**Kick-off: tracked sediment dredging robot**

Our customer is a young contractor that clears silt from ponds, canals and settling basins. Its crews now drain the water or send in divers, and it has work booked for this season. It needs the first machines in its crews' hands soon, then 40 a year.

We will build a tethered, tracked robot that drives over the bed, gathers sediment and pumps it ashore while its driver stands on the bank. The driver has a radio remote with a screen and must be able to see the work.

Targets:
- Up to 80 m³/h of slurry at low lift, or 3 bar at the outlet at low flow, not both at once. Stones up to 15 mm must pass.
- The discharge hose has a 3 inch coupling with a G3 thread.
- Work at 10 m depth, sealed to IP68, and up to 30 m from the bank. Air temperature ashore is -10 to 50 °C.
- Drive at 12 m/min or more between cuts, and climb and descend 20 degree banks.
- Pass a gate 700 mm wide.
- Weigh no more than 350 kg, because a small truck crane sets it in the water.

The shore station is a separate project. It gives oil at 160 bar from a motor of up to 30 kW, 48 V DC at up to 360 W, and clean water at up to 16 bar. How the oil is divided is open.

The price is in the middle of the market. Crews will repair the machine beside the water, so worn pieces and hoses must come off with hand tools.

The maker is a steel fabricator with a small machine shop. It has no money for press tools or moulds at this volume, and no machine large enough to mill a hull or frame after welding.

The designer's answer:

**What the bed and the bank ask**

At 350 kg, a 20 degree bank takes 350 × 9.81 × sin 20° = 1.2 kN of pull. I allow 2 kN more for pushing the head into sediment. At 10 m the water presses with 0.1 MPa on every dry space. The gate caps the width at 700 mm. I hold the tracks to 600 mm, which leaves room to steer through it.

**The pump goes beside the lift pivot**

The head must rise for travel. A pump in the hull would need a wide suction hose that flexes with every lift and traps stones. I put the pump on the head's arms instead, behind the cutter. A fixed duct with a rising floor joins them. The pump's eye lies 50 mm behind the pivot, so its weight hardly loads the lift.

**Gathering across the width from the middle**

Plain suction would draw mostly water, so an auger brings sediment to the intake. Two halves of opposite hand carry it inward. The flights are 227 mm across, of 8 mm S355, and run about 9 mm clear of the trough. A spray bar with four nozzles uses the shore water on packed silt.

A motor on the auger's end would reach 260 + 136 = 396 mm from the middle, 96 mm outside the track, where it meets the first wall. I stand it upright in the middle, over a bevel gearbox. The gearbox blocks the centre, so paddles on the auger's inner ends reach over it.

The 100 cm³ motor gives 223 N m at its 140 bar relief setting, before losses. The 20:30 gears raise that to 334 N m, or about 280 N m at 84% efficiency. I rate the auger at 200 N m and 100 rpm. Gear case, covers and neck are aluminium, since they hang far ahead of the tracks.

**Letting 15 mm stones through, and no more**

Two screens hold 54 holes of 16 mm. The paddles wipe all of them. The gap at the volute's cutwater is about 20 mm, so what passes the screens also passes the pump.

The impeller is 190 mm across. At 2,400 rpm its rim runs at 24 m/s, and half of u²/g is 29 m of head. A 23 cm³ piston motor drives it directly and takes 55 l/min. A carbide face seal and an oil chamber keep grit from the bearings.

Volute and impeller are the only sand castings. Their curves justify patterns at 40 a year, and draft and machining stock follow from that. The volute is ductile iron. The impeller is 42CrMo4, machined and then hardened.

**Tracks that need no gearbox**

A sprocket of twelve teeth at 60 mm pitch moves the track 720 mm a turn. At 21 rpm that is 15 m/min. A 200 cm³ orbital motor turns that slowly by itself, so it carries the sprocket on its own shaft and I save a reducer. Its rated 250 N m acts at 115 mm and gives 2.2 kN a track.

In reverse the idler feels twice that, 4.4 kN. The recoil spring behind it is preloaded to an estimated 5.3 kN, so it yields only to shocks and to the motors' peak torque. A hollow adjuster takes up wear without changing the preload.

**Lifting the head without tipping the machine**

Two 40/25 mm cylinders lie above the arms. Each pulls 766 mm² × 16 MPa = 12.3 kN. The shortest lever, with the head right down, is 97 mm, so the pair gives 2.4 kN m. The head is estimated at 119 kg. Even with all of that at the auger, 280 mm out, it needs 0.33 kN m. The rest is for breaking out of mud.

The head's overhang moves the balance forward, and the air in the hull lifts its tail under water. The rear cross member is therefore a solid steel bar of 100 × 294 × 130 mm, which is 30 kg.

**Five oil hoses ashore instead of eleven**

With the valves on the bank, lift, auger and two tracks would need eight lines, plus three for the pump motor. I put four standard valves on one drilled manifold in a dry hull. The tether then holds two feeds, two returns and a drain.

The pump motor has its own 58 l/min circuit, so a jammed auger can't starve it. The valves share 28 l/min. Together that is 86 × 160 / 600 = 23 kW of oil.

Oil hoses to the head hang in free loops and are of a tight-bend kind. Every oil hose that leaves the hull starts from a bulkhead union, so it comes off with the lid shut.

**A dry hull that also survives its own leaks**

The hull is 5 and 6 mm S355, laser cut, bent and seal welded. The 6 mm lid spans 326 mm inside the rim and sees about 0.52 × 0.1 × 326² / 6² = 154 MPa. Its 18 screws stand in blind threads. Water presses the lid shut, but a burst hose inside would lift it, so a valve opens at 0.3 bar. An optical probe warns of oil or water.

A converter turns 48 V into 24 V for the valves, two lamps at the rear and the camera in front. Four coils, both lamps and the camera take about 163 W.

**Living with welds that can't be milled**

Hull and counterweight have 2 mm of room a side in the frame, filled with shims before the screws are tightened. Each auger half has its own hexagon shaft in a self-aligning bearing, and so accepts 2 mm of welding error. Pin holes are reamed in line after welding. Nearly everything else is laser-cut plate, sawn bar or turned work.

**Building and mending it**

1. Build the two track units and bolt them to the frame with the counterweight.
2. Lower in the hull, shim it, then fit electrics and valve block.
3. Lift the gearbox into the hood from below, then fit the auger halves, shafts and end caps.
4. Pin on the head and cylinders. The pins go in from the inside, so the pump follows them.
5. Fit pump, riser and hoses, then lamps, camera, jet tubes and lid.

Two covers open the duct for hosing out. Grease nipples purge sand from the labyrinths before the auger's seals.

**Check against the brief**

- Flow of 80 m³/h: to be tested. 3 bar: missed on paper. The estimated head of 29 m is 2.9 bar in clean water, just short of the target. The pump's oil must rise from 58 to 61 l/min: 2,500 rpm gives 3.1 bar by the same estimate, which is too close to trust until it is measured.
- Stones of 15 mm: met by the openings. G3 coupling: met.
- 10 m and IP68: to be tested in a tank.
- 30 m from the bank: to be tested. I estimate 7 bar lost each way to the pump motor.
- -10 to 50 °C: to be tested. The seals are nitrile.
- 12 m/min: met at 15 m/min by calculation.
- 20 degree banks: missed nose first. The motors' 4.4 kN is enough for 1.3 kN of slope at 397 kg and 2 kN of pushing. Grip on a wet bank has to be tested, and the raised hood touches a hard bank steeper than about 17 degrees, so the machine must enter in reverse or over a ramp. With 15 kg of silt in the raised hood it is also estimated to tip forward at 20 degrees, which leaves no margin. The lift must go higher, with more room made for the pump's motor, which already swings to about 2 mm from the hull's nose. The counterweight must go further back and be heavier, since its 30 kg, moved 140 mm to the tray's end, shift the balance only 10 mm. How heavy is to be worked out with a margin against tipping.
- 700 mm gate: met, 604 mm over the roller bolts.
- 350 kg: missed, at an estimated 397 kg. Counterweight and plate hull are the price of stability and simple tooling. Can the customer's crane take 440 kg, which leaves a tenth for the estimate's error and a heavier counterweight? I see no cheap cure.
- 30 kW: to be confirmed. With 61 l/min it is 28 kW if the shore pumps are 85% efficient, which their designers must check. 360 W: met, at about 163 W plus the converter's losses.
- Radio remote with a screen: met by a bought unit with a 7 inch monitor. Its receiver isn't in the model and must be agreed with the shore station's designers.
- Sight of the work: missed in dark water. The camera looks forward, but both lamps shine to the rear. One lamp must move to the nose, opposite the camera, and shine ahead. The pump motor's drain hose swings through that place as the head rises, so a path clear of lamp and beam has to be worked out for it over the whole lift.
- Crane lift: the four eyes are to be proof loaded. The rear pair is pulled across its shanks, where DIN 580 rates an M10 eye at only about 1.1 kN, less than the 1.9 kN on each if two of the four carry all 397 kg evenly. So it has M16 eyes, rated about 3.4 kN that way, in 30 mm bosses, and the lamp brackets end below their collars. The front pair is missed: with the hook over the balance point it carries three quarters of the weight, so one eye may take 2.9 kN, and an M12 eye is rated about 2.4 kN at up to 45 degrees. These eyes and their threads must become M16.
- Repair with hand tools: missed in part. Hoses, tracks, sprockets, impeller and the pump's wear plate come off. Flights and paddles are welded to the auger halves, but these unbolt, and each machine is to come with a spare pair, which the parts list still lacks. The cutting edge and screens are welded on and must be bolted on. Room for the screens' screws has to be worked out, since the holes end 5 mm from the sides and the paddles pass 4 mm away.
- Price and first machines soon: not costed or scheduled. Both need quotes and lead times for castings, gears and drives.

Two weak spots stay open. The hood's pointed sides are meant to slice soft silt, but on concrete they land first and hold the flights 35 mm off the floor. The hood is also 520 mm wide, so the tracks' outer edges run on uncleared bed. The points must be cut back and the hood made wider than the tracks, unless the customer, still to be asked, can live with what they leave.

Still to do, for the model that follows has none of these changes:

1. Bank, lamp, hood, cutting edge and screens: model and test them before release.
2. Crane: enlarge the front eyes, proof load all four and get the customer's answer before release.
3. Pump: measure its pressure before release, then settle its oil and the motor's power with the shore station's designers.

design.py (build123d, millimetres) builds the pieces and their assembly, and ends with product, the parts list, where each made piece names the folder of its shop programs. Its other words: bodies: what moves as one, the first standing still; joins: how the copies of a body hold; joints: a tree, each at 0 in the pose drawn; stops: copies that meet at the end of a range; loops: pins that close a linkage; couples: gears, screws, belts and cables; rolls: how it runs on the floor; springs: their two ends; cables: drawn only; order: each copy with the way it comes from, and how far; show: about six seconds of the product at work; along: threaded on before the wire is fixed; digs: goes into the ground; yearly: how many are made in a year; spec: the ratings, loads, sizes and flows of such a product; drives: what moves each axis; tools: tool points with their payload. Part 1 of 6:

FILE: design.py
"""Tracked hydraulic dredging robot. x runs to the rear from the lid's front edge, y to the robot's right, z up."""

import math
from functools import cache

from build123d import *


SIDES = (-1, 1)  # left, right
PITCH = {3: 0.5, 4: 0.7, 5: 0.8, 6: 1, 8: 1.25, 10: 1.5, 12: 1.75, 16: 2}  # ISO 261 coarse
CLEAR = {3: 3.4, 4: 4.5, 5: 5.5, 6: 6.6, 8: 9, 10: 11, 12: 13.5, 16: 17.5}  # ISO 273 medium
FINE = 1.5  # pitch of ports, bulkheads and glands
BEARINGS = {6002: (15, 32, 9), 6008: (40, 68, 15), 6009: (45, 75, 16), 6204: (20, 47, 14), 7205: (25, 52, 15), 21304: (20, 52, 15),
    32008: (40, 68, 19)}
KEYS = {20: (6, 6, 3.5, 2.8), 25: (8, 7, 4, 3.3), 30: (8, 7, 4, 3.3), 32: (10, 8, 5, 3.3),
    45: (14, 9, 5.5, 3.8)}  # DIN 6885 by shaft: width, height, depth in shaft and hub
CIRCLIPS = {32: (33.7, 1.2), 47: (49.5, 1.75), 68: (71, 2.5)}  # DIN 472 by bore: groove, thickness
SEAL_W, SEAL_PITCH = 7, 8  # seals against the water stand in pairs, with grease between them
EDGE_BREAK = 0.3  # x 45 degrees, on the cut edges that a hand meets of pieces too large for the tumbler
SLIP = 0.04  # comes off a spigot or a pin
TIGHT, TAPER_TIGHT = 0.01, 0.02  # ground seats of turning shafts: k5 under ball bearings, m5 under taper rollers
GRIP = 0.02  # N7, in a wheel or cap that keeps its bearing by a press fit
CORD, CORD_GROOVE = 3, (4, 2.3)  # O-rings of the windows and the volute; width and depth of their grooves
# In the slurry, a labyrinth ring turns before each pair of seals, and grease from a nipple drives the sand out of it
MAZE_L, MAZE_FLANGE_T, MAZE_GROOVE, MAZE_GAP, MAZE_END_GAP, MAZE_TIGHT = 8, 3, 1.5, 0.5, 1, 0.05
NIPPLE_D, NIPPLE_L, NIPPLE_THREAD = 6, 5.5, 8  # DIN 71412 A

# Tracks
TRACK_Y, TRACK_W, TRACK_PITCH, TRACK_LINKS, TEETH = 235, 130, 60, 33, 12
AXLE_Z, SPROCKET_X = 130, 542
WHEELBASE = (TRACK_LINKS - TEETH) * TRACK_PITCH / 2
IDLER_X = SPROCKET_X - WHEELBASE
BELT_IN, BELT_OUT = 104, 118  # radii round the wheels
HORN_H, HORN_IN, HORN_OUT, CORE_R = 24, 15, 31, 9
WHEEL_R = BELT_IN - 2 * CORE_R  # where the cores bear
SPROCKET_R, SPROCKET_T, HUB_D, HUB_IN, HUB_OUT, DRIVE_D = 106, 16, 70, 25, 35, 32
ROLLER_XS = (176, 310)
ROLLER_R, ROLLER_WAIST, HORN_PLAY = 46, 20, 2  # two rims straddle the horns and run on the belt
ROLLER_Z = AXLE_Z - BELT_IN + ROLLER_R
KEEPER_L, KEEPER_T, SHIELD_D, SHIELD_T = 40, 2, 72, 1.5
BEAM_IN, BEAM_T, BEAM_X0, BEAM_X1, BEAM_Z0, BEAM_Z1 = 50, 8, 27, 385, 58, 136
TENSION_Z, TENSION_TRAVEL = 162, 30
HOUSING_H, HOUSING_WALL, HOUSING_R, HOUSING_XS, END_BOX_X = 80, 4, 14, (95, 260), 337
SLIDER_W, SLIDER_H, SLIDER_R = 90, 70, 10
YOKE_X, PLATE_T = 13, 12
PRONG_OUT = BEAM_IN - 2
PRONG_IN = PRONG_OUT - BEAM_T
# 5.3 kN as fitted. In reverse the idler takes twice the track's pull, 4.4 kN at the rated torque; the peak pushes it back 11 mm
SPRING_D, SPRING_WIRE, SPRING_COILS, SPRING_FREE, SPRING_PLATE_T = 60, 12, 12, 258, 8
# The nut sets the preload. The hollow adjuster moves idler, spring and nut together, 15 mm forward
ADJUSTER_D, ADJUSTER_BORE, ADJUSTER_L, ADJUSTER_RELIEF, ADJUSTER_AF, ADJUSTER_HEAD = 24, 17, 32, (21.6, 3), 30, 10
ADJUSTER_X = HOUSING_XS[1] - 2  # its tip, with a new track
SPRING_L = ADJUSTER_X - SPRING_PLATE_T - YOKE_X - PLATE_T
TENSION_ROD_L = 345  # with the spring slack it stands 16 mm out of the adjuster, so the nut goes on and comes off without load
AXLE_THREAD, PIN_THREAD = 18, 21  # depths
IDLER_SEAT, ROLLER_SEAT = 6, 21  # from the middle to each bearing
ORBIT_PILOT, ORBIT_FLANGE = 82.55, 106  # SAE A, square flange
ORBIT_BOLTS = [(a * 37.6, b * 37.6) for a in SIDES for b in SIDES]  # on a circle of 106.4
TRACK_FLANGE_T, AUGER_FLANGE_T = 18, 16
TRACK_MOTOR_PORTS = (45, 85)  # behind its flange
PAD_XS, PAD_W, PAD_H, PAD_T, PAD_BOLT_ZS = (65, 358), 40, 66, 20, (82, 118)

# Centre frame
FRAME_Y, FRAME_T = TRACK_Y - BEAM_IN - BEAM_T - PAD_T, 8
CROSS_TUBES, CROSS_W, CROSS_WALL = [(115, 110), (230, 110)], 60, 4
RAIL_W, RAIL_H, RAIL_LEAD_IN, RAIL_XS, RAIL_BOLT_XS = 25, 30, 3, (30, 580), (110, 255, 400, 545)
FRAME_GAP = 2  # a side, for paint and welding scatter; shims of 0.5, 1 and 2 mm fill it once hull and counterweight are in
INSERT_Y = FRAME_Y - FRAME_T - FRAME_GAP
# The rear cross member is solid: under water it offsets the head's overhang and the lift of the hull's air
WEIGHT_XS, WEIGHT_ZS, WEIGHT_SCREWS = (606, 706), (190, 320), [(631, 257), (681, 257)]

# Hull
LID_L, LID_W, LID_T, LID_TOP, GASKET_T = 600, 390, 6, 495, 2
GASKET_SQUEEZE = 0.3
RIM_T, RIM_W = 20, 32  # deep enough for blind threads
RIM_TOP = LID_TOP - LID_T - GASKET_T + GASKET_SQUEEZE
LID_SCREWS = [(20 + 112 * i, 88 * j) for i in range(6) for j in range(-2, 3) if i in (0, 5) or abs(j) == 2]
HULL_T, HULL_R, HULL_IN, FLOOR_Z, SHOULDER_Z, SHOULDER_LEAN, REAR_T = 5, 6, 280, 290, 390, 44, 6
GLACIS_Z, GLACIS_L, GLACIS_LEAN, CHIN_L, CHIN_LEAN = 481, 112, 32, 110, 38
BAR_Y, BAR_W, BAR_T, BAR_XS = 36, 20, 12, (100, 565)  # floor bars
DECK_Z = FLOOR_Z + HULL_T + BAR_T
FORK_T, FORK_GAP, FORK_TOP, FORK_CAP_XS = 10, 28, 406, (-200, -66)
FORK_TAIL = 90  # the forks reach under the floor, which takes their moment
FRONT_EYE_X, HOOK_X, REAR_EYE_Y, REAR_EYE_Z = -90, 90, 158, 448  # the front eyes' rings point to a hook above the centre of mass
EYE_BOSS_D, EYE_BOSS_L = 30, 40

# Openings of the hull: y, distance down the glacis or chin (or z), thread; in the floor x, y
LARGE, MEDIUM, SMALL = 26, 18, 16
GLACIS_PORTS = {"auger B": (-110, 52, LARGE), "drain": (78, 78, LARGE), "auger A": (142, 84, LARGE)}
GLACIS_SEAL_D, GLACIS_SEAL_T = 44, 2.5
CHIN_PORTS = {"pump return": (-70, 32, LARGE), "lift A": (-165, 40, SMALL), "lift B": (165, 40, SMALL)}  # a spanner goes round each
REAR_PORTS = {"pump feed": (-88, 445, LARGE), "pump return": (75, 440, LARGE), "valve return": (135, 378, LARGE), "valve feed": (-30, 378, LARGE),
    "drain": (40, 378, SMALL)}
FLOOR_PORTS = [(392, -70), (392, 105), (424, -105), (424, 70)]  # two for each track
FEED_PORT = (75, -80)  # in the floor, so far back that the pump motor's feed hose doesn't bend too tightly with the head raised
CAMERA_GLAND, TEST_PLUG = (-180, 42), (170, 26)
REAR_GLANDS, TETHER_SOCKET = [(-178, 378), (178, 378)], (0, 425)
HULL_VALVE = (-120, 374)

# Lift
ARM_Y, ARM_T, PIN_D, BUSH_D = 227.5, 25, 20, 23
SKIN_T = 5  # the arm is a frame under a skin, open on its inner side
PIVOT, BASE_PIN, ROD_PIN = (-320, 240), (-229, 376), (-578, 321)
LIFT_RANGE = (-16, 25)  # the ends of the cylinders' stroke are the stops, within half a degree of these
RAM_BORE, RAM_ROD, RAM_TUBE, RAM_CLOSED, RAM_STROKE, RAM_EYE, RAM_EYE_W = 40, 25, 50, 294, 90, 38, 24
RAM_BARREL, RAM_PORTS, RAM_PORT_H, RAM_BEAD, RAM_GREASE_HOLE = (36, 254), (72, 216), 38, 2.5, 5
RAM_OUT = math.dist(BASE_PIN, ROD_PIN) - RAM_CLOSED
G14, G12 = (13.16, 1.337), (20.96, 1.814)  # ISO 228 ports

# Head: its sizes are taken from the auger's axis, with z along the auger motor
AUGER, HEAD_LEAN = (-588, 160), 20
HOOD_R, HOOD_T, HOOD_IN, HOOD_SIDE_T, HOOD_FRONT, HOOD_WRAP, SCOOP_L = 128, 5, 250, 10, -93, 153, 137
# The trough ends behind the auger. The flights reach the tracks' level at -10 degrees, 15 mm before the edge, and cut 24 mm under it at -16;
# the pointed sides slice the sediment ahead of them, and on a hard floor they keep the flights off it
TROUGH_WRAP, LIP_L, EDGE_W, EDGE_LAND, EDGE_BEVEL = 115, 5, 25, 1, 25
HATCH = (79, 87)  # half sizes of the opening for the gearbox's neck
INTAKE_ANGLES, INTAKE_Y, INTAKE_W = (-12, 42), 105, 110  # a screen behind each pair of paddles; behind the gearbox the trough is blind
SCREEN_HOLE, SCREEN_PITCH, SCREEN_STEP = 16, 21, 8.3  # passes stones up to 15 mm
SCREEN_HOLES = [(sum(INTAKE_ANGLES) / 2 + (row - 2.5) * SCREEN_STEP, (k - 2 + row % 2 / 2) * SCREEN_PITCH) for row in range(6)
    for k in range(5 - row % 2)]
CAP_D, CAP_T, CAP_SPIGOT, CAP_CIRCLE, CAP_TURN = 102, 28, 60, 74, 52
CAP_BEARING_Y, CAP_SEAL_YS, CAP_MAZE_Y, CAP_MAZE_SEAT, CAP_NOSE_D = 257, (248, 256), 240, 26, 59
CAP_NIPPLE_Z, CAP_WELL_D, CAP_WELL = 17, 18, 12  # the nipple is sunk in the cap's rim, in a well that takes a 15 mm coupler
CAP_NIPPLE = Pos(CAP_D / 2 - CAP_WELL, 0, CAP_NIPPLE_Z) * Rot(0, 90, 0)
HEX_AF, HEX_PLAY, JOURNAL_D, CROSS_HOLE, SHAFT_GAP = 27, 0.4, 25, 8.5, 2
SHAFT_LEAD_IN = [(13, SHAFT_GAP / 2), (17, SHAFT_GAP / 2 + 4)]
AUGER_TUBE, AUGER_WALL, AUGER_YS, AUGER_HUB_T = 127, 4, (101, 248), 8
CORE_D, CORE_WALL, CORE_YS = 38, 3, (111, 219)  # from hub to hub; it takes the thrust to the cross bolt close to the shaft
AUGER_PITCH, FLIGHT_W, FLIGHT_T, FLIGHT_WRAP, FLIGHT_START = 120, 50, 8, 405, 75
AUGER_D = AUGER_TUBE + 2 * FLIGHT_W  # 9.5 mm clear of the trough; to reach the bed, the flights stand a little out of the mouth
FLIGHT_Y, FLIGHT_R = AUGER_YS[0] + 7, (AUGER_TUBE + FLIGHT_W) / 2 + 0.1
AUGER_BOLT_Y = FLIGHT_Y + AUGER_PITCH * (90 + FLIGHT_START) / 360  # between two turns of the flight
PADDLE_YS, PADDLE_RS, PADDLE_T = (55, 156), (82, 119), 10  # they reach over the gearbox's covers and wipe every hole of the screens
PEDESTAL_X, PEDESTAL_Y, CHEEK_T, PEDESTAL_TOP, MOTOR_PLATE_T = 88, 88, 15, 185, 15
MOTOR_Z = PEDESTAL_TOP + MOTOR_PLATE_T
PEDESTAL_SCREWS = [(x, side * (PEDESTAL_Y + CHEEK_T / 2)) for x in (-25, 55) for side in SIDES]
AUGER_PORT_X, AUGER_PORT_Y, AUGER_PORT_Z = 65, 24, 42

# Bevel gearbox. At the stall of 280 N m the flanks bear 1000 MPa and the pinion's key 110 MPa
MODULE, PINION_TEETH, WHEEL_TEETH, FACE_W, PROFILE_SHIFT = 4, 20, 30, 22, 0.2
CASE_R, CASE_X, CASE_Y, CASE_TOP, CASE_CORNER, CASE_BORE, NECK_SPIGOT, COVER_CIRCLE = 78, 74, 52, 80, 64, 126, 90, 140
CASE_LEAD_IN = 1  # eases the O-rings in
RING_GROOVE, RING_IN = (2.8, 1.5), 3.4  # for a cord of 2: width and depth, and how far it lies inside the joint
NECK_TOP_RING, MOTOR_RING = 79.5, 84  # bores of the O-rings in the motor plate
COVER_T, QUILL_SEAT, QUILL_D, PINION_D, PINION_TIP, PINION_BACK = 10, 50, 45, 30, 44, 93
QUILL_HEX, QUILL_RELIEF = (-33, 48), 33  # the hexagon runs on past the key seat, which keeps a floor of 3.3 mm
COVER_BOSS, COVER_SEAL, COVER_SEAL_YS, COVER_MAZE, COVER_MAZE_Y, COVER_MAZE_SEAT = 90, 62, (67, 75), 66, 88, 40
COVER_OUT, QUILL_END = COVER_MAZE_Y + MAZE_L - MAZE_END_GAP, COVER_MAZE_Y + MAZE_L + MAZE_FLANGE_T
NIPPLE_SPOT, NIPPLE_SUNK = 10, 1
COVER_NIPPLE = Pos(NIPPLE_SUNK - COVER_BOSS / 2, 0, COVER_MAZE_Y - 1.5) * Rot(0, -90, 0)  # it looks out of the hood's mouth
NECK_D, NECK_FOOT, NECK_BARREL, NECK_FLANGE, NECK_CIRCLE, NECK_SEATS = 124, 148, 88, 14, 108, (96, 161)
SHIM_T = 0.5  # shims are chosen at assembly: for the gears' mesh, for 0.05 of end play, and for the gap under the vanes
NECK_SCREWS = [(a * 60, b * 29) for a in SIDES for b in SIDES]
FILLER_Z, SPOT_D, SPOT_DEPTH = 152, 16, 1.5  # filled to this plug, the oil covers the lower bearing, and the upper one's rollers dip in it
FILLER = Pos(0, 0, FILLER_Z) * Rot(0, -90, 0) * Pos(0, 0, NECK_BARREL / 2 - SPOT_DEPTH)
WHEEL_KEY, PINION_KEY = (21, 50), ((PINION_TIP + PINION_BACK) / 2, 45)  # middle and length
SHAFT_D, MOTOR_KEY, MOTOR_SHAFT_ZS = 25, 25, (-39, -10.5)  # the motors' shafts, from their flanges
SPLINE, SPLINE_PLAY = (21.6, 25.4, 6.35), 0.1  # SAE J499 6B fitting, 1 inch: bore, major diameter and slot; the play comes off the shaft
SOCKET_ZS, CHIP_ROOM = (-40, -11), 4  # each motor's shaft stands in the end of the shaft that it drives

# Pump: its sizes are taken from the top of the wear plate, with z along the shaft
# It stands so high that, with the head raised, all of it lies above a bank of 20 degrees ahead of the tracks
PUMP_AT, PUMP_LEAN, PUMP_MOTOR_TURN = (-270, 186), 12, -30
IMPELLER_D, VANES, VANE_T, VANE_Z, SHROUD_ZS, IMPELLER_HUB, IMPELLER_BORE = 190, 5, 8, 1, (37, 44), (44, 16, 50), 20
IMPELLER_KEY = ((IMPELLER_HUB[1] + IMPELLER_HUB[2]) / 2 + SHIM_T, 28)
VOLUTE_R, VOLUTE_ROOM, VOLUTE_H, VOLUTE_WALL, DRAFT = 114, 54, 64, 13, 1.5  # 20 mm between rim and cutwater: more than the screen passes
VOLUTE_PAD = (170, 46)  # diameter and underside of the thick part of the roof, which has the housing's blind threads
CORD_OUT, OUTLET_RING = 6, 80  # from the spiral to the cord's middle; bore of the riser's O-ring
OUTLET, OUTLET_D, EYE_D = (-131, 112), 82, 90
VOLUTE_BOLTS, VOLUTE_BOSS = [(-116, -66), (-11, -144), (126, -94), (145, 70), (-8, 171)], 30
RISER_BOLTS = [(OUTLET[0], OUTLET[1] + side * 62) for side in SIDES]
WEAR_T, BASE_T, DUCT_W, DUCT_H, DUCT_T, DUCT_END, DUCT_SLOPE = 6, 10, 320, 42, 4, 70, 18  # the duct's end meets the base behind the eye
CLEAN_OUT, CLEAN_OUT_D, CLEAN_OUT_STUD = (-118, -62), 70, 50
STOOL_SPIGOT, STOOL_D, STOOL_BARREL, STOOL_FLANGE, STOOL_CIRCLE, STOOL_TOP, PUMP_SEATS = 80, 148, 82, 12, 130, 190, (110, 150)
PUMP_PILOT, PUMP_MOTOR_CIRCLE = 80, 100  # ISO 3019-2, 80 B4
FACE_SEAL_ZS, DRAIN_ANGLE = (74, 82.5), 60  # the seat to EN 12756
LIP_SEAL_D, LIP_SEAL_BACK = 35, 106  # it faces the oil, whose pressure holds it against a shoulder
# The pump leans back: filled to the front plug, the oil chamber keeps a cushion of air; the rear plug drains it, and shows if water has come in
OIL_ROOM_D, OIL_ROOM_ZS = 58, (85, 98)
OIL_PORTS = [Pos(0, 0, sum(OIL_ROOM_ZS) / 2) * Rot(0, 90 * side, 0) * Pos(0, 0, STOOL_BARREL / 2 - SPOT_DEPTH) for side in SIDES]
RISER_D, RISER_WALL, RISER_FLANGE_T, SOCKET_D, SOCKET_H, SOCKET_TOP = 88.9, 4, 12, 114, 58, 438  # 3 inch pipe
G3, G3_ZS, SEAT_Z = (87.88, 2.309), (18, 40), 12  # ISO 228 thread for a 3 inch hose coupling, whose flat washer bears on the seat
SOCKET_LUG_T, SOCKET_LUG_TURN = 6, 105

# Jet water
JET_D, JET_R, JET_LIFT, JET_FRONT, JET_CORNER, JET_TEE_Y, JET_CLAMP_X = 22, 50, 23, (-28, 64), (654, 104), -35, 262
JET_WALL, BAR_WALL = 2, 5
CLAMP_PLATE_T, CLAMP_COVER_T, CLAMP_BOLT = 7, 2, 20  # DIN 3015
BAR_AT, BAR_HALF, NOZZLE_YS = (-122, 232), 210, (-160, -60, 60, 160)
BLOCK_Y, BLOCK_W, BLOCK_XS, BLOCK_H, BLOCK_SCREW_X, BLOCK_HOLE = 100, 30, (-150, -68), 50, -103, (-88, 26, 15)

# Lamps and camera: body, flange, length, room, window, screw circle, pivot from the back
LAMP = dict(body=96, flange=147, length=84, room=64, glass=118, circle=137, screws=6, screw=20, pivot=32)
CAMERA = dict(body=72, flange=92, length=70, room=48, glass=62, circle=80, screws=4, screw=12, pivot=8)
LAMP_AT, CAMERA_AT = (699, 171, 460), (-163, -212, 464)
BACK_T, GLASS_T, BEZEL_T, FLAT, BRACKET_T, MODULE_SCREW_Y, LAMP_GLAND = 14, 8, 8, 2, 4, 17, 18
LAMP_STUD_Z, LAMP_STUD_Y, CAMERA_SCREW_XS = 419, 24, (-181, -161)
CAMERA_MOUNT_Z = 32
BEZEL_STEP = 2  # holds the ring that presses the glass on its bed
GLASS_BED = GLASS_T + CORD_GROOVE[1] - BEZEL_STEP

# Rear tray
TRAY_T, TRAY_R, TRAY_Z, TRAY_Y, TRAY_H, TRAY_END, TAIL_ANGLE, TAIL_L, TAIL_TIP, TETHER_UP = 5, 6, 340, 200, 58, 845, 65, 172, 42, 112
TRAY_STUDS = [(side * (TRAY_Y + 24), z) for side in SIDES for z in (361, 391)]
TETHER_D, TETHER_CIRCLE = 70, 92

# Valves and electrics
MANIFOLD_XS, MANIFOLD_W, MANIFOLD_H, STATIONS = (106, 350), 90, 66, (150, 200, 250, 300)  # lift, auger, left track, right track
MANIFOLD_BOLTS = [(x, side * BAR_Y) for x in (120, 330) for side in SIDES]
GALLERY_Y, GALLERY_Z, GALLERY_D, WORK_Z, PORT_DEPTH, VALVE_PORT_D = 20, 18, 14.5, 44, 13, 7
VALVE_BOLTS = [(-15.5, -21.5), (-16.25, 19), (16.25, 19), (15.5, -21.5)]  # ISO 4401-03, from the middle of the four ports
VALVE_PORTS = {"P": (10.4, 0), "T": (-10.4, 0), "A": (0, -8.8), "B": (0, 8.7)}  # ISO 4401-03
# P and T go straight down to a cross way, which is drilled from the side through its gallery and shut by an M10 x 1 plug
CROSS_WAYS = [(x + VALVE_PORTS[name][0], side) for x in STATIONS for name, side in zip("PT", SIDES)]
WAY_PLUG, WAY_THREAD, WAY_PAST = (10, 1), 10, 4  # the plug's thread and its depth; how far the way runs past the middle
SANDWICH_H, VALVE_GRIP = 35, 45
DECK_XS, DECK_Y, DECK_T = (440, 558), 152, 4
DECK_SCREWS = [(x, side * BAR_Y) for x in (452, 546) for side in SIDES]
BOARD_AT, BOARD_SIZE, BOARD_T, STANDOFF_H = (499, -98), (112, 104), 1.6, 10
BOARD_HOLES = [(a * (BOARD_SIZE[0] / 2 - 4), b * (BOARD_SIZE[1] / 2 - 4)) for a in (-1, 0, 1) for b in SIDES]
BOARD_PLUG_XS, BOARD_PLUG_Y, BOARD_INLET, BOARD_DATA = (-39, -25, -11, 11, 25, 40), 45, (-49, 0), (49, 0)
CONVERTER_AT, FUSE_AT, PROBE_AT = (482, 98), (540, 98), (499, -14)
CONVERTER_HOLES, FUSE_HOLES = [(0, -44), (0, 44)], [(0, -36), (0, 36)]

# Hose ends: nut, tube, bore, elbow radius, ferrule and its length, hose
JET = JET_D
FITTINGS = {SMALL: (22, 12, 8, 18, 19, 28, 15), MEDIUM: (24, 15, 11, 24, 25, 32, 20), LARGE: (32, 19, 14, 28, 31, 38, 26),
    JET: (30, 19, 14, 34, 29, 48, 27)}
BULKHEAD_L, NUT_T, SOCKET_DEPTH = 28, 8, 12
UNION_OUT, PLUG_L = 10, 56  # from a union's seat to the swivel nut on it; the length of the tether's plug

# Radio remote
REMOTE_AT, REMOTE_TURN = (307, 26), -4

HEAD = Pos(AUGER[0], 0, AUGER[1]) * Rot(0, HEAD_LEAN, 0)
PUMP = Pos(PUMP_AT[0], 0, PUMP_AT[1]) * Rot(0, PUMP_LEAN, 0)
AUGER_FROM_PUMP = (PUMP.inverse() * HEAD).position


# ---------------------------------------------------------------- outlines and cutters


def polar(r, angle, about=(0, 0)):
    return about[0] + r * math.cos(math.radians(angle)), about[1] + r * math.sin(math.radians(angle))


def circle_of(d, count, start=0):
    return [polar(d / 2, start + 360 * k / count) for k in range(count)]


def outline(*corners, bevel=False):
    """A face through corners (x, y) or (x, y, size); the size is a radius, or with bevel a chamfer."""
    points, edges, ends = [Vector(*c[:2]) for c in corners], [], []
    for k, (corner, here) in enumerate(zip(corners, points)):
        back, on = (points[k - 1] - here).normalized(), (points[(k + 1) % len(points)] - here).normalized()
        size, half = corner[2] if len(corner) > 2 else 0, math.radians(back.get_angle(on)) / 2
        reach = size if bevel else size / math.tan(half)
        ends.append((here + back * reach, here + on * reach))
        if size:
            crown = here + (back + on).normalized() * (size / math.sin(half) - size)
            edges.append(Edge.make_line(*ends[-1]) if bevel else Edge.make_three_point_arc(ends[-1][0], crown, ends[-1][1]))
    edges += [Edge.make_line(a[1], b[0]) for a, b in zip(ends, ends[1:] + ends[:1]) if (a[1] - b[0]).length > 1e-5]
    face = Face(Wire.combine(edges, 1e-4)[0])
    return face if face.normal_at().Z > 0 else -face


def profile(*corners):
    """The half section of a turned piece: corners (r, z) or (r, z, chamfer)."""
    return Plane.XZ * outline(*corners, bevel=True)


def both_ends(*corners):
    """Corners of a section that is the same on both sides of z = 0, from the bore round to the outside."""
    return [*corners, *[(c[0], -c[1], *c[2:]) for c in reversed(corners)]]


def rod(d, z0, z1):
    return Solid.make_cylinder(d / 2, z1 - z0, Plane.XY.offset(z0))


def block(x0, x1, y0, y1, z0, z1):
    return Solid.make_box(x1 - x0, y1 - y0, z1 - z0, Plane((x0, y0, z0)))


def hexagon(flats, z0, z1, chamfered=True):
    prism = Solid.extrude(Pos(0, 0, z0) * outline(*circle_of(flats / math.cos(math.pi / 6), 6)), (0, 0, z1 - z0))
    r, c = flats * 0.58, flats * 0.05
    return (prism & Solid.revolve(profile((0, z0), (flats * 0.49, z0), (r, z0 + c), (r, z1 - c), (flats * 0.49, z1), (0, z1)), 360,
        Axis.Z)).solid() if chamfered else prism


def drilled(d, depth):
    """A blind hole down from z = 0, with the point of a 140 degree drill."""
    return Solid.revolve(profile((0, 0), (d / 2, 0), (d / 2, -depth), (0, -depth - d / 2 * math.tan(math.radians(20)))), 360, Axis.Z)


def core_drill(d, pitch=None):
    return round(d - (pitch or PITCH[d]) + 0.01, 1)


def tapped(d, depth):
    """A blind thread down from z = 0, drilled three pitches deeper."""
    return rod(d, -depth, 0) + drilled(core_drill(d), depth + 3 * PITCH[d])


def key_seat(shaft, z):
    """Where a key lies in a shaft along z; it stands toward +x."""
    return Pos(shaft / 2 - KEYS[shaft][2], 0, z) * Rot(0, 90, 0)


def key_slot(shaft, z, length):
    half, width = length / 2, KEYS[shaft][0] / 2
    return key_seat(shaft, z) * Solid.extrude(outline(*[(a * half, b * width, width) for a, b in ((-1, -1), (1, -1), (1, 1), (-1, 1))]),
        (0, 0, KEYS[shaft][1]))


def keyway(shaft, z0, z1):
    return block(0, shaft / 2 + KEYS[shaft][3], -KEYS[shaft][0] / 2, KEYS[shaft][0] / 2, z0, z1)


def bend(plane, a, b, angle, t, r):
    """The bend on the edge a to b of a sheet that stands t high on plane, and the plane of its flange.
    The flange lies left of the edge, with x along it from a; a positive angle folds up."""
    start, end = plane.from_local_coords(a), plane.from_local_coords(b)
    root, length = Plane(start, end - start, plane.z_dir), (end - start).length
    axis = Axis(root.from_local_coords((0, 0, t + r if angle > 0 else -r)), root.x_dir * math.copysign(1, angle))
    section = Face(Wire.make_polygon([root.from_local_coords(p) for p in ((0, 0, 0), (length, 0, 0), (length, 0, t), (0, 0, t))]))
    turn = lambda v: v.rotate(Axis((0, 0, 0), axis.direction), abs(angle))
    return Solid.revolve(section, abs(angle), axis), Plane(axis.position + turn(start - axis.position), root.x_dir, turn(root.z_dir))


def sector(angles, y0, y1):
    """A wedge about the y axis: a cut through a rolled sheet that is square to it."""
    return Solid.extrude(Plane.XZ.offset(-y0) * outline((0, 0), polar(2 * HOOD_R, angles[0]), polar(2 * HOOD_R, angles[1])), (0, y1 - y0, 0))


def aside(x, y, z, side):
    """A place y out from the middle on that side, with its own z pointing outward."""
    return Pos(x, side * y, z) * Rot(-90 * side, 0, 0)


def cut_edges(sheet, t):
    """The edges between the two skins of a piece of sheet and its cut faces, which reach through its thickness."""
    cuts = [face for face in sheet.faces() if any(abs(edge.length - t) < 0.001 for edge in face.edges())]
    rims = {edge for face in cuts for edge in face.edges()}
    return ShapeList(edge for face in sheet.faces() if face not in cuts for edge in face.edges() if edge in rims)


def edges_broken(blank, square_to=Axis.Y):
    """A flat plate or a sawn bar, with the edges round both its faces broken."""
    with BuildPart() as plate:
        add(blank)
        chamfer([edge for face in plate.faces().filter_by(square_to) for edge in face.outer_wire().edges()], EDGE_BREAK)
    return plate.part


def facing(at, way, across=None):
    way = Vector(way).normalized()
    return Location(Plane(at, Vector(across) - way * way.dot(Vector(across)), way) if across else Plane(at, z_dir=way))


FLIP = Rot(180, 0, 0)
SIDE_PLANE = Plane.XZ.offset(HULL_IN)
SIDE_KNEE, SHOULDER = bend(SIDE_PLANE, (-66, SHOULDER_Z), (LID_L, SHOULDER_Z), -SHOULDER_LEAN, HULL_T, HULL_R)
SHOULDER_L = (-SHOULDER.origin.Y - LID_W / 2) / math.sin(math.radians(SHOULDER_LEAN))
SHOULDER_TOP = SHOULDER.from_local_coords((0, SHOULDER_L)).Z
GLACIS = Plane((0, 0, GLACIS_Z), (0, 1, 0), Vector(-1, 0, 0).rotate(Axis.Y, GLACIS_LEAN))
NOSE_KNEE, CHIN = bend(GLACIS, (-HULL_IN, GLACIS_L), (HULL_IN, GLACIS_L), -GLACIS_LEAN - CHIN_LEAN, HULL_T, HULL_R)
CHIN = CHIN.shift_origin(CHIN.from_local_coords((HULL_IN, 0)))
REAR = Plane((LID_L, 0, 0), (0, 1, 0), (1, 0, 0))
TRAY_PLANE = Plane.XY.offset(TRAY_Z)
TAIL_KNEE, TAIL = bend(TRAY_PLANE, (TRAY_END, TRAY_Y - 14), (TRAY_END, 14 - TRAY_Y), TAIL_ANGLE, TRAY_T, TRAY_R)
TAIL = TAIL.shift_origin(TAIL.from_local_coords((TRAY_Y - 14, 0)))
ROLL, SCOOP = bend(Plane.XY.offset(HOOD_R - HOOD_T), (0, HOOD_IN), (0, -HOOD_IN), -TROUGH_WRAP, HOOD_T, HOOD_R - HOOD_T)
DUCT_FLOOR = Plane(Pos(DUCT_END, 0, -WEAR_T - BASE_T - DUCT_H) * Rot(0, -DUCT_SLOPE, 0))


def on_shoulder(x, up, lift):
    return SHOULDER.from_local_coords((x - SHOULDER.origin.X, up, HULL_T + lift))


def hood_section():
    """The hood's outside, in the head's x and z."""
    last = 90 - HOOD_WRAP
    lip = polar(SCOOP_L, last - 90, polar(HOOD_R, last))
    return outline((HOOD_FRONT, HOOD_R), (HOOD_R, HOOD_R, HOOD_R), (HOOD_R, HOOD_R * math.tan(math.radians(last / 2)), HOOD_R), lip)


def hood_as_placed():
    return Pos(*AUGER) * Rot(0, 0, -HEAD_LEAN) * hood_section()


# ---------------------------------------------------------------- track units


def beam_plate_blank():
    with BuildPart() as plate:
        with BuildSketch(Plane.XZ):
            add(outline((BEAM_X0, 74), (78, 74, 30), (112, BEAM_Z0, 30), (BEAM_X1, BEAM_Z0), (BEAM_X1, BEAM_Z1), (98, BEAM_Z1, 30), (60, 168, 25),
                (BEAM_X0, 168)))
            with Locations(*[(x, ROLLER_Z) for x in ROLLER_XS]):
                Circle(CLEAR[8] / 2, mode=Mode.SUBTRACT)
        extrude(amount=BEAM_T / 2, both=True)
    return plate.part


def make_beam_plate():
    return edges_broken(beam_plate_blank())


def box_tube(w, h, wall, r, length):
    """Hollow section along x, from 0."""
    with BuildPart() as tube:
        with BuildSketch(Plane.YZ):
            RectangleRounded(w, h, r)
            RectangleRounded(w - 2 * wall, h - 2 * wall, r - wall, mode=Mode.SUBTRACT)
        extrude(amount=length)
    return tube.part


def make_tensioner_housing():
    return box_tube(2 * BEAM_IN, HOUSING_H, HOUSING_WALL, HOUSING_R, HOUSING_XS[1] - HOUSING_XS[0])


def make_beam_end_box():
    return box_tube(2 * BEAM_IN, HOUSING_H, HOUSING_WALL, HOUSING_R, BEAM_X1 - END_BOX_X)


def make_tensioner_slider():
    """It meets the spring plate at the end of the recoil."""
    return box_tube(SLIDER_W, SLIDER_H, HOUSING_WALL, SLIDER_R, SPRING_L - TENSION_TRAVEL)


def make_spring_seat():
    with BuildPart() as seat:
        with BuildSketch(Plane.YZ):
            RectangleRounded(2 * BEAM_IN - 4, HOUSING_H - 4, HOUSING_R - 2)
            Circle(ADJUSTER_D / 2, mode=Mode.SUBTRACT)  # M24 x 1.5
        extrude(amount=PLATE_T)
    return seat.part


def make_spring_plate():
    """It slides in the housing, between the spring and the adjuster's tip."""
    with BuildPart() as plate:
        with BuildSketch(Plane.YZ):
            RectangleRounded(SLIDER_W, SLIDER_H, SLIDER_R)
            Circle(ADJUSTER_BORE / 2, mode=Mode.SUBTRACT)
        extrude(amount=SPRING_PLATE_T)
    return plate.part


def adjuster_shank():
    """From the tip to the head: the thread, M24 x 1.5, and its relief."""
    r, root, relief = ADJUSTER_D / 2, ADJUSTER_RELIEF[0] / 2, ADJUSTER_RELIEF[1]
    return [(r - 1, -ADJUSTER_L), (r, 1 - ADJUSTER_L), (r, -relief), (root, -relief), (root, 0), (r, 0)]


def make_track_adjuster():
    with BuildPart() as adjuster:
        add(hexagon(ADJUSTER_AF, 0, ADJUSTER_HEAD, chamfered=False))
        revolve(profile((0, -ADJUSTER_L), *adjuster_shank()[:-1], (0, 0)), Axis.Z)
        Hole(ADJUSTER_BORE / 2)
    return adjuster.part


def make_beam_end_plate():
    half, foot, top, way = BEAM_IN + BEAM_T + 3, BEAM_Z0 - 3, TENSION_Z + HOUSING_H / 2 + 4, HORN_OUT + 5
    with BuildPart() as plate:
        with BuildSketch(Plane.YZ):
            add(outline((-half, foot, 3), (-way, foot, 3), (-way, foot + HORN_H, 8), (way, foot + HORN_H, 8), (way, foot, 3), (half, foot, 3),
                (half, top, 14), (-half, top, 14)))  # the horns pass through the notch
        extrude(amount=PLATE_T)
    return plate.part


def make_beam_pad():
    with BuildPart() as pad:
        with BuildSketch(Plane.XZ):
            with Locations((0, sum(PAD_BOLT_ZS) / 2)):
                Rectangle(PAD_W, PAD_H)
            with Locations(*[(0, z) for z in PAD_BOLT_ZS]):
                Circle(12 / 2, mode=Mode.SUBTRACT)  # M12
        extrude(amount=PAD_T / 2, both=True)
    return pad.part


def make_track_motor_plate():
    front = BEAM_X1 + PLATE_T - SPROCKET_X
    with BuildPart() as plate:
        with BuildSketch():
            add(outline((front, -68), (68, -68, 22), (68, 68, 22), (front, 68)))
            Circle(ORBIT_PILOT / 2, mode=Mode.SUBTRACT)
            with Locations(*ORBIT_BOLTS):
                Circle(12 / 2, mode=Mode.SUBTRACT)  # M12
        extrude(amount=PLATE_T)
    return plate.part


def make_idler_prong():
    with BuildPart() as prong:
        with BuildSketch(Plane.XZ):
            add(outline((-24, -32, 22), (40, -36, 60), (YOKE_X - IDLER_X, -52), (YOKE_X - IDLER_X, 36), (40, 22, 60), (-24, 22, 22)))
            Circle(CLEAR[10] / 2, mode=Mode.SUBTRACT)
        extrude(amount=BEAM_T / 2, both=True)
    return prong.part


def make_idler_yoke():
    with BuildPart() as yoke:
        with BuildSketch(Plane.YZ):
            add(outline((-PRONG_OUT, -86, 3), (PRONG_OUT, -86, 3), (PRONG_OUT, 40, 10), (-PRONG_OUT, 40, 10)))
            Circle(16 / 2, mode=Mode.SUBTRACT)  # M16
        extrude(amount=PLATE_T)
    return yoke.part


def make_track_spring():
    with BuildPart() as spring:
        add(rod(SPRING_D, 0, SPRING_L))
        Hole(SPRING_D / 2 - SPRING_WIRE)
    return spring.part


def circlip_groove(bore, z):
    return rod(CIRCLIPS[bore][0], z, z + CIRCLIPS[bore][1] + 0.15)


def behind(size, seat):
    """From a wheel's middle to the circlip behind its bearing."""
    clip = seat + BEARINGS[size][2] + 0.05
    seal = clip + CIRCLIPS[BEARINGS[size][1]][1] + 0.7
    return clip, seal, seal + SEAL_PITCH


def make_idler():
    bore, half = BEARINGS[6204][1], PRONG_IN - 2
    seat = (bore - GRIP) / 2
    with BuildPart() as idler:
        revolve(profile(*both_ends((20, IDLER_SEAT), (seat, IDLER_SEAT), (seat, half, 0.5), (35, half, 2), (35, 12), (WHEEL_R, 12, 3))), Axis.Z)
        with Locations(Pos(), FLIP):
            add(circlip_groove(bore, behind(6204, IDLER_SEAT)[0]), mode=Mode.SUBTRACT)
    return idler.part


def make_idler_shield():
    """Stands still with the axle, and keeps stones and weed from the seals."""
    with BuildPart() as shield:
        add(rod(SHIELD_D, 0, SHIELD_T))
        Hole(CLEAR[10] / 2)
    return shield.part


def make_track_roller():
    bore, half, flank = BEARINGS[6002][1], BEAM_IN - 2, HORN_OUT + HORN_PLAY
    seat = (bore - GRIP) / 2
    with BuildPart() as roller:
        revolve(profile(*both_ends((12.5, ROLLER_SEAT), (seat, ROLLER_SEAT), (seat, half, 0.8), (ROLLER_R, half, 1), (ROLLER_R, flank, 1),
            (ROLLER_WAIST, flank))), Axis.Z)
        with Locations(Pos(), FLIP):
            add(circlip_groove(bore, behind(6002, ROLLER_SEAT)[0]), mode=Mode.SUBTRACT)
    return roller.part


def make_axle_keeper():
    with BuildPart() as keeper:
        with BuildSketch():
            SlotOverall(KEEPER_L, 9)
            Circle(9)
            Circle(CLEAR[8] / 2, mode=Mode.SUBTRACT)
        extrude(amount=KEEPER_T)
    return keeper.part


def axle(d, seat, half, screw):
    with BuildPart() as shaft:
        revolve(profile(*both_ends((0, half), (d / 2, half, 1), (d / 2, seat), (d / 2 + 2.5, seat, 0.4))), Axis.Z)
        with Locations(Pos(0, 0, half), FLIP * Pos(0, 0, half)):
            add(tapped(screw, AXLE_THREAD), mode=Mode.SUBTRACT)
    return shaft.part


def make_idler_axle():
    return axle(BEARINGS[6204][0], IDLER_SEAT, PRONG_IN - SHIELD_T, 10)


def make_roller_axle():
    return axle(BEARINGS[6002][0], ROLLER_SEAT, BEAM_IN, 8)


def make_sprocket():
    floor = WHEEL_R - 0.1
    with BuildPart() as sprocket:
        with BuildSketch():
            Circle(SPROCKET_R)
            with PolarLocations(0, TEETH):
                add(outline((floor, -9.5, 11), (floor, 9.5, 11), (SPROCKET_R + 4, 19), (SPROCKET_R + 4, -19)), mode=Mode.SUBTRACT)
            with PolarLocations(60, 4, 15):
                Circle(13, mode=Mode.SUBTRACT)
            Circle(HUB_D / 2 + 0.15, mode=Mode.SUBTRACT)
        extrude(amount=SPROCKET_T / 2, both=True)
    return sprocket.part


def make_sprocket_hub():
    r, bore, back = HUB_D / 2, DRIVE_D / 2, -SPROCKET_T / 2
    with BuildPart() as hub:
        revolve(profile((bore, -HUB_IN, 1), (r + 5, -HUB_IN, 1), (r + 5, back, 0.5), (r, back), (r, HUB_OUT - 6, 1.5), (r - 7, HUB_OUT - 6),
            (r - 7, HUB_OUT, 1), (bore, HUB_OUT, 1)), Axis.Z)
        add(keyway(DRIVE_D, -HUB_IN, HUB_OUT), mode=Mode.SUBTRACT)
    return hub.part


# ---------------------------------------------------------------- centre frame


def frame_side_blank():
    top, tail = FLOOR_Z, WEIGHT_XS[1] - 6
    with BuildPart() as side:
        with BuildSketch(Plane.XZ):
            add(outline((25, 62, 15), (400, 62, 15), (440, 225, 30), (tail, 225, 10), (tail, top, 3), (25, top, 3)))
            add(outline((110, 165, 15), (350, 165, 15), (365, 235, 15), (110, 235, 15)), mode=Mode.SUBTRACT)
            with Locations(*[(x, z) for x in PAD_XS for z in PAD_BOLT_ZS], *WEIGHT_SCREWS):
                Circle(CLEAR[12] / 2, mode=Mode.SUBTRACT)
            with Locations(*[(x, FLOOR_Z - RAIL_H / 2) for x in RAIL_BOLT_XS]):
                Circle(CLEAR[10] / 2, mode=Mode.SUBTRACT)
        extrude(amount=FRAME_T / 2, both=True)
    return side.part


def make_frame_side():
    return edges_broken(frame_side_blank())


def make_cross_tube():
    length = 2 * (FRAME_Y - FRAME_T)
    with BuildPart() as tube:
        add(box_tube(CROSS_W, CROSS_W, CROSS_WALL, 2 * CROSS_WALL, length))
        with Locations((length / 2, 0, -CROSS_W / 2)):
            Cylinder(5, 12, mode=Mode.SUBTRACT)  # vent and drain
    return tube.part


def make_counterweight():
    with BuildPart() as weight:
        add(edges_broken(block(*WEIGHT_XS, -INSERT_Y, INSERT_Y, *WEIGHT_ZS)))
        with Locations(*[aside(x, INSERT_Y, z, side) for x, z in WEIGHT_SCREWS for side in SIDES]):
            add(tapped(12, 24), mode=Mode.SUBTRACT)
    return weight.part


def frame_shim(xs, height, screws, size):
    with BuildPart() as shim:
        with BuildSketch(Plane.XZ):
            with Locations((sum(xs) / 2, screws[0][1])):
                RectangleRounded(xs[1] - xs[0], height, 4)
            with Locations(*screws):
                Circle(CLEAR[size] / 2 + 1, mode=Mode.SUBTRACT)
        extrude(amount=FRAME_GAP / 2, both=True)
    return shim.part


def make_rail_shim():
    return frame_shim((RAIL_XS[0] - 20, RAIL_XS[1] - 15), RAIL_H - 2 * RAIL_LEAD_IN, [(x, FLOOR_Z - RAIL_H / 2) for x in RAIL_BOLT_XS], 10)


def make_weight_shim():
    return frame_shim(WEIGHT_XS, 50, WEIGHT_SCREWS, 12)


# ---------------------------------------------------------------- hull


def make_hull_floor():
    front = CHIN.from_local_coords((0, CHIN_L)).X
    with BuildPart() as floor:
        with BuildSketch():
            add(outline((front, -HULL_IN), (LID_L - REAR_T, -HULL_IN), (LID_L - REAR_T, HULL_IN), (front, HULL_IN)))
            with Locations(*FLOOR_PORTS):
                Circle(SMALL / 2 + 0.25, mode=Mode.SUBTRACT)
            with Locations(FEED_PORT):
                Circle(LARGE / 2 + 0.25, mode=Mode.SUBTRACT)
        extrude(amount=HULL_T)
    return floor.part


def hull_side_blank():
    front = SHOULDER.origin.X
    with BuildPart() as side:
        with BuildSketch(SIDE_PLANE):
            add(outline((5, FLOOR_Z - 2), (LID_L, FLOOR_Z - 2), (LID_L, SHOULDER_Z), (front, SHOULDER_Z), (front, 379, 6)))
        extrude(amount=HULL_T)
        add(SIDE_KNEE)
        with BuildSketch(SHOULDER):
            add(outline((0, 0), (LID_L - front, 0), (LID_L - front, SHOULDER_L), (-5 - front, SHOULDER_L)))
        extrude(amount=HULL_T)
    return side.part


def make_hull_side_left():
    """The edge that butts on the rim stays square for its weld."""
    with BuildPart() as side:
        add(hull_side_blank())
        chamfer(cut_edges(side.part, HULL_T).sort_by(Axis.Y)[:-1], EDGE_BREAK)
    return side.part


def make_hull_side_right():
    with BuildPart() as side:
        add(make_hull_side_left())
        mirror(about=Plane.XZ, mode=Mode.REPLACE)
    return side.part


def make_hull_nose():
    top = GLACIS.from_local_coords((0, 0, HULL_T)).Z
    down = lambda z: (top - z) / math.cos(math.radians(GLACIS_LEAN))
    edge = [(LID_W / 2, 0), (LID_W / 2, down(SHOULDER_TOP)), (-SHOULDER.origin.Y, down(SHOULDER.origin.Z)), (HULL_IN, down(SHOULDER_Z)),
        (HULL_IN, GLACIS_L)]
    with BuildPart() as nose:
        with BuildSketch(GLACIS):
            add(outline(*edge, *[(-y, s) for y, s in reversed(edge)]))
            for y, s, d in [*GLACIS_PORTS.values(), (*CAMERA_GLAND, SMALL), (*TEST_PLUG, SMALL)]:
                with Locations((y, s)):
                    Circle(d / 2 + 0.25, mode=Mode.SUBTRACT)
        extrude(amount=HULL_T)
        add(NOSE_KNEE)
        with BuildSketch(CHIN):
            Rectangle(2 * HULL_IN, CHIN_L, align=(Align.CENTER, Align.MIN))
            for y, s, d in CHIN_PORTS.values():
                with Locations((y, s)):
                    Circle(d / 2 + 0.25, mode=Mode.SUBTRACT)
        extrude(amount=HULL_T)
        chamfer(nose.edges().sort_by(Axis.Z)[-1], EDGE_BREAK)
    return nose.part


def make_hull_rear_wall():
    fold = SHOULDER_Z + HULL_R * math.tan(math.radians(SHOULDER_LEAN / 2))
    edge = [(HULL_IN, FLOOR_Z), (HULL_IN, fold, HULL_R), (LID_W / 2, SHOULDER_TOP), (LID_W / 2, RIM_TOP - RIM_T)]
    with BuildPart() as wall:
        with BuildSketch(REAR):
            add(outline(*edge, *[(-c[0], *c[1:]) for c in reversed(edge)]))
            for y, z, d in [*REAR_PORTS.values(), *[(*p, SMALL) for p in (*REAR_GLANDS, TETHER_SOCKET)], (*HULL_VALVE, LARGE),
                *[(side * REAR_EYE_Y, REAR_EYE_Z, EYE_BOSS_D - 0.2) for side in SIDES]]:
                with Locations((y, z)):
                    Circle(d / 2 + 0.25, mode=Mode.SUBTRACT)
        extrude(amount=-REAR_T)
    return wall.part

def make_eye_boss():
    """Welded through the rear wall, and dressed flush outside. Its thread is blind, so that no seal lies under the lifting eye."""
    with BuildPart() as boss:
        add(rod(EYE_BOSS_D, -EYE_BOSS_L, 0))
        add(tapped(16, 28), mode=Mode.SUBTRACT)
    return boss.part


def make_hull_rim():
    with BuildPart() as rim:
        with BuildSketch():
            with Locations((LID_L / 2, 0)):
                Rectangle(LID_L, LID_W)
                RectangleRounded(LID_L - 2 * RIM_W, LID_W - 2 * RIM_W, 10, mode=Mode.SUBTRACT)
        extrude(amount=RIM_T)
        chamfer(rim.edges().group_by(Axis.Z)[-1], EDGE_BREAK)
        with Locations(*[(x, y, RIM_T) for x, y in LID_SCREWS]):
            add(tapped(8, 11), mode=Mode.SUBTRACT)
    return rim.part


def lid_outline():
    with BuildSketch(mode=Mode.PRIVATE) as plate:
        with Locations((LID_L / 2, 0)):
            RectangleRounded(LID_L - 4, LID_W - 4, 4)
        with Locations(*LID_SCREWS):
            Circle(CLEAR[8] / 2, mode=Mode.SUBTRACT)
    return plate.face()


def make_lid_gasket():
    with BuildPart() as gasket:
        with BuildSketch():
            add(lid_outline())
            with Locations((LID_L / 2, 0)):
                RectangleRounded(LID_L - 2 * RIM_W, LID_W - 2 * RIM_W, 10, mode=Mode.SUBTRACT)
        extrude(amount=GASKET_T)
    return gasket.part


def lid_blank():
    with BuildPart() as lid:
        extrude(lid_outline(), LID_T)
    return lid.part


def make_lid():
    return edges_broken(lid_blank(), Axis.Z)


def make_hull_rail():
    """Welded along its inner side and its ends, so that the floor beside it lies flat on the frame."""
    with BuildPart() as rail:
        add(block(*RAIL_XS, -RAIL_W / 2, RAIL_W / 2, -RAIL_H / 2, RAIL_H / 2))
        chamfer(rail.edges().filter_by(Axis.X).group_by(Axis.Z)[0], RAIL_LEAD_IN)
        with BuildSketch(Plane.XZ):
            with Locations(*[(x, 0) for x in RAIL_BOLT_XS]):
                Circle(10 / 2)  # M10
        extrude(amount=RAIL_W, both=True, mode=Mode.SUBTRACT)
    return rail.part


def make_floor_bar():
    """Gives the manifold and the electrics their threads without a hole in the floor."""
    with BuildPart() as bar:
        add(block(*BAR_XS, -BAR_W / 2, BAR_W / 2, 0, BAR_T))
        for screws, d in ((MANIFOLD_BOLTS, 8), (DECK_SCREWS, 6)):
            with Locations(*[(x, 0) for x, y in screws if y > 0]):
                Hole(d / 2)
    return bar.part


def fork_plate_blank():
    side_view = lambda plane, s: (lambda p: (p.X, p.Z))(plane.from_local_coords((0, s, HULL_T)))
    tip = GLACIS_L + (HULL_R + HULL_T) * math.tan(math.radians((GLACIS_LEAN + CHIN_LEAN) / 2))
    with BuildPart() as plate:
        with BuildSketch(Plane.XZ):
            add(outline((FORK_TAIL, FORK_TOP), (-254, FORK_TOP, 24), (-258, 298, 34), polar(38, 104, PIVOT), PIVOT, polar(38, -68, PIVOT),
                (-160, 272, 150), (FORK_TAIL, 272, 12)))
            with Locations(PIVOT):
                Circle(38)
            add(outline(side_view(GLACIS, 0), (*side_view(GLACIS, tip), HULL_R + HULL_T), side_view(CHIN, CHIN_L), (8, FLOOR_Z), (LID_L, FLOOR_Z),
                (LID_L, GLACIS_Z)), mode=Mode.SUBTRACT)
            add(outline((-184, 366, 6), (-104, 368, 6), (-80, 310, 6), (-184, 302, 6)), mode=Mode.SUBTRACT)
            with Locations(PIVOT, BASE_PIN):
                Circle(PIN_D / 2, mode=Mode.SUBTRACT)
        extrude(amount=FORK_T / 2, both=True)
    return plate.part


def make_fork_plate():
    return edges_broken(fork_plate_blank())


def make_fork_cap():
    with BuildPart() as cap:
        add(block(*FORK_CAP_XS, -FORK_GAP / 2, FORK_GAP / 2, -PAD_T, 0))
        with Locations((FRONT_EYE_X, 0)):
            Hole(12 / 2)  # M12
        with Locations(*[(x, 0) for x in CAMERA_SCREW_XS]):
            Hole(6 / 2)  # M6
    return cap.part


def rear_tray_blank():
    t, r, front = TRAY_T, TRAY_R, LID_L + TRAY_T + TRAY_R
    half, wide = TRAY_Y - t - r, TRAY_Y - 14
    length, foot_low, foot_high = TRAY_END - 8 - front, 1, TRAY_H - 8
    with BuildPart() as tray:
        with BuildSketch(TRAY_PLANE):
            edge = [(front, half), (front + length, half), (front + length, wide), (TRAY_END, wide)]
            add(outline(*edge, *[(x, -y) for x, y in reversed(edge)]))
            with Locations((760, -120), (760, 120)):
                Circle(8, mode=Mode.SUBTRACT)  # drains
        extrude(amount=t)
        add(TAIL_KNEE)
        with BuildSketch(TAIL):
            add(outline((-wide, 0), (wide, 0), (wide, 14), (TAIL_TIP, TAIL_L), (-TAIL_TIP, TAIL_L), (-wide, 14)))
            with Locations((0, TETHER_UP)):
                Circle(TETHER_D / 2, mode=Mode.SUBTRACT)
                with PolarLocations(TETHER_CIRCLE / 2, 3, 90):
                    Circle(CLEAR[6] / 2, mode=Mode.SUBTRACT)
        extrude(amount=t)
        with BuildPart(mode=Mode.PRIVATE) as wing:
            knee, wall = bend(TRAY_PLANE, (front, half), (front + length, half), 90, t, r)
            add(knee)
            with BuildSketch(wall):
                add(outline((0, 0), (length, 0), (length - 8, TRAY_H - 26, 14), (120, TRAY_H - 26, 40), (60, TRAY_H, 40), (0, TRAY_H)))
            extrude(amount=t)
            knee, foot = bend(wall, (0, foot_low), (0, foot_high), -90, t, r)
            add(knee)
            with BuildSketch(foot):
                add(outline((0, 0), (foot_high - foot_low, 0), (foot_high - foot_low, 34, 5), (0, 34, 5)))
                with Locations(*[tuple(foot.to_local_coords(Vector(LID_L, y, z)))[:2] for y, z in TRAY_STUDS if y > 0]):
                    Circle(CLEAR[8] / 2, mode=Mode.SUBTRACT)
            extrude(amount=t)
        with BuildPart(mode=Mode.PRIVATE) as fin:
            start, stop = (Vector(-wide, 14) + Vector(wide - TAIL_TIP, TAIL_L - 14) * share for share in (0.3, 0.99))
            knee, lip = bend(TAIL, tuple(start)[:2], tuple(stop)[:2], 90, t, r)
            add(knee)
            long = (stop - start).length
            with BuildSketch(lip):
                add(outline((0, 0), (long, 0), (long, 36, 10), (0, 36, 10)))
            extrude(amount=t)
        for part in (wing.part, fin.part):
            add([part, part.mirror(Plane.XZ)])
    return tray.part


def make_rear_tray():
    """The edges are broken all round; on the floor's front and the tail's flanks the break stops at the root of the flange."""
    with BuildPart() as tray:
        add(rear_tray_blank())
        edges = cut_edges(tray.part, TRAY_T)
        knees = [(arc @ k, arc % k) for arc in edges.filter_by(GeomType.CIRCLE) for k in (0, 1)]
        front = edges.filter_by(lambda edge: abs(edge.center().X - LID_L - TRAY_T - TRAY_R) < 0.01)
        flanks = (edges - front).filter_by(lambda edge: any(edge.distance_to(at) < 0.01 and abs(way.dot(edge % 0.5)) < 0.1 for at, way in knees))
        chamfer(edges - front - flanks, EDGE_BREAK)
        for plane, stopped in ((TRAY_PLANE, front), (TAIL, flanks)):
            for edge in stopped.group_by(SortBy.LENGTH, tol_digits=2)[-1]:
                with BuildSketch(Plane(edge @ 0, plane.z_dir, edge % 0)):
                    RegularPolygon(EDGE_BREAK, 4)
                extrude(amount=edge.length, mode=Mode.SUBTRACT)
    return tray.part


# ---------------------------------------------------------------- head


def hood_side_blank():
    with BuildPart() as side:
        with BuildSketch(Plane.XZ):
            add(hood_section())
            Circle(CAP_SPIGOT / 2, mode=Mode.SUBTRACT)
            with Locations(*circle_of(CAP_CIRCLE, 4, CAP_TURN)):
                Circle(10 / 2, mode=Mode.SUBTRACT)  # M10
        extrude(amount=HOOD_SIDE_T / 2, both=True)
    return side.part


def make_hood_side():
    return edges_broken(hood_side_blank())


def radially(r, angle, y):
    """A place on a rolled sheet of the hood, its z pointing to the auger."""
    x, z = polar(r, angle)
    return facing((x, y, z), (-x, 0, -z), (0, 1, 0))
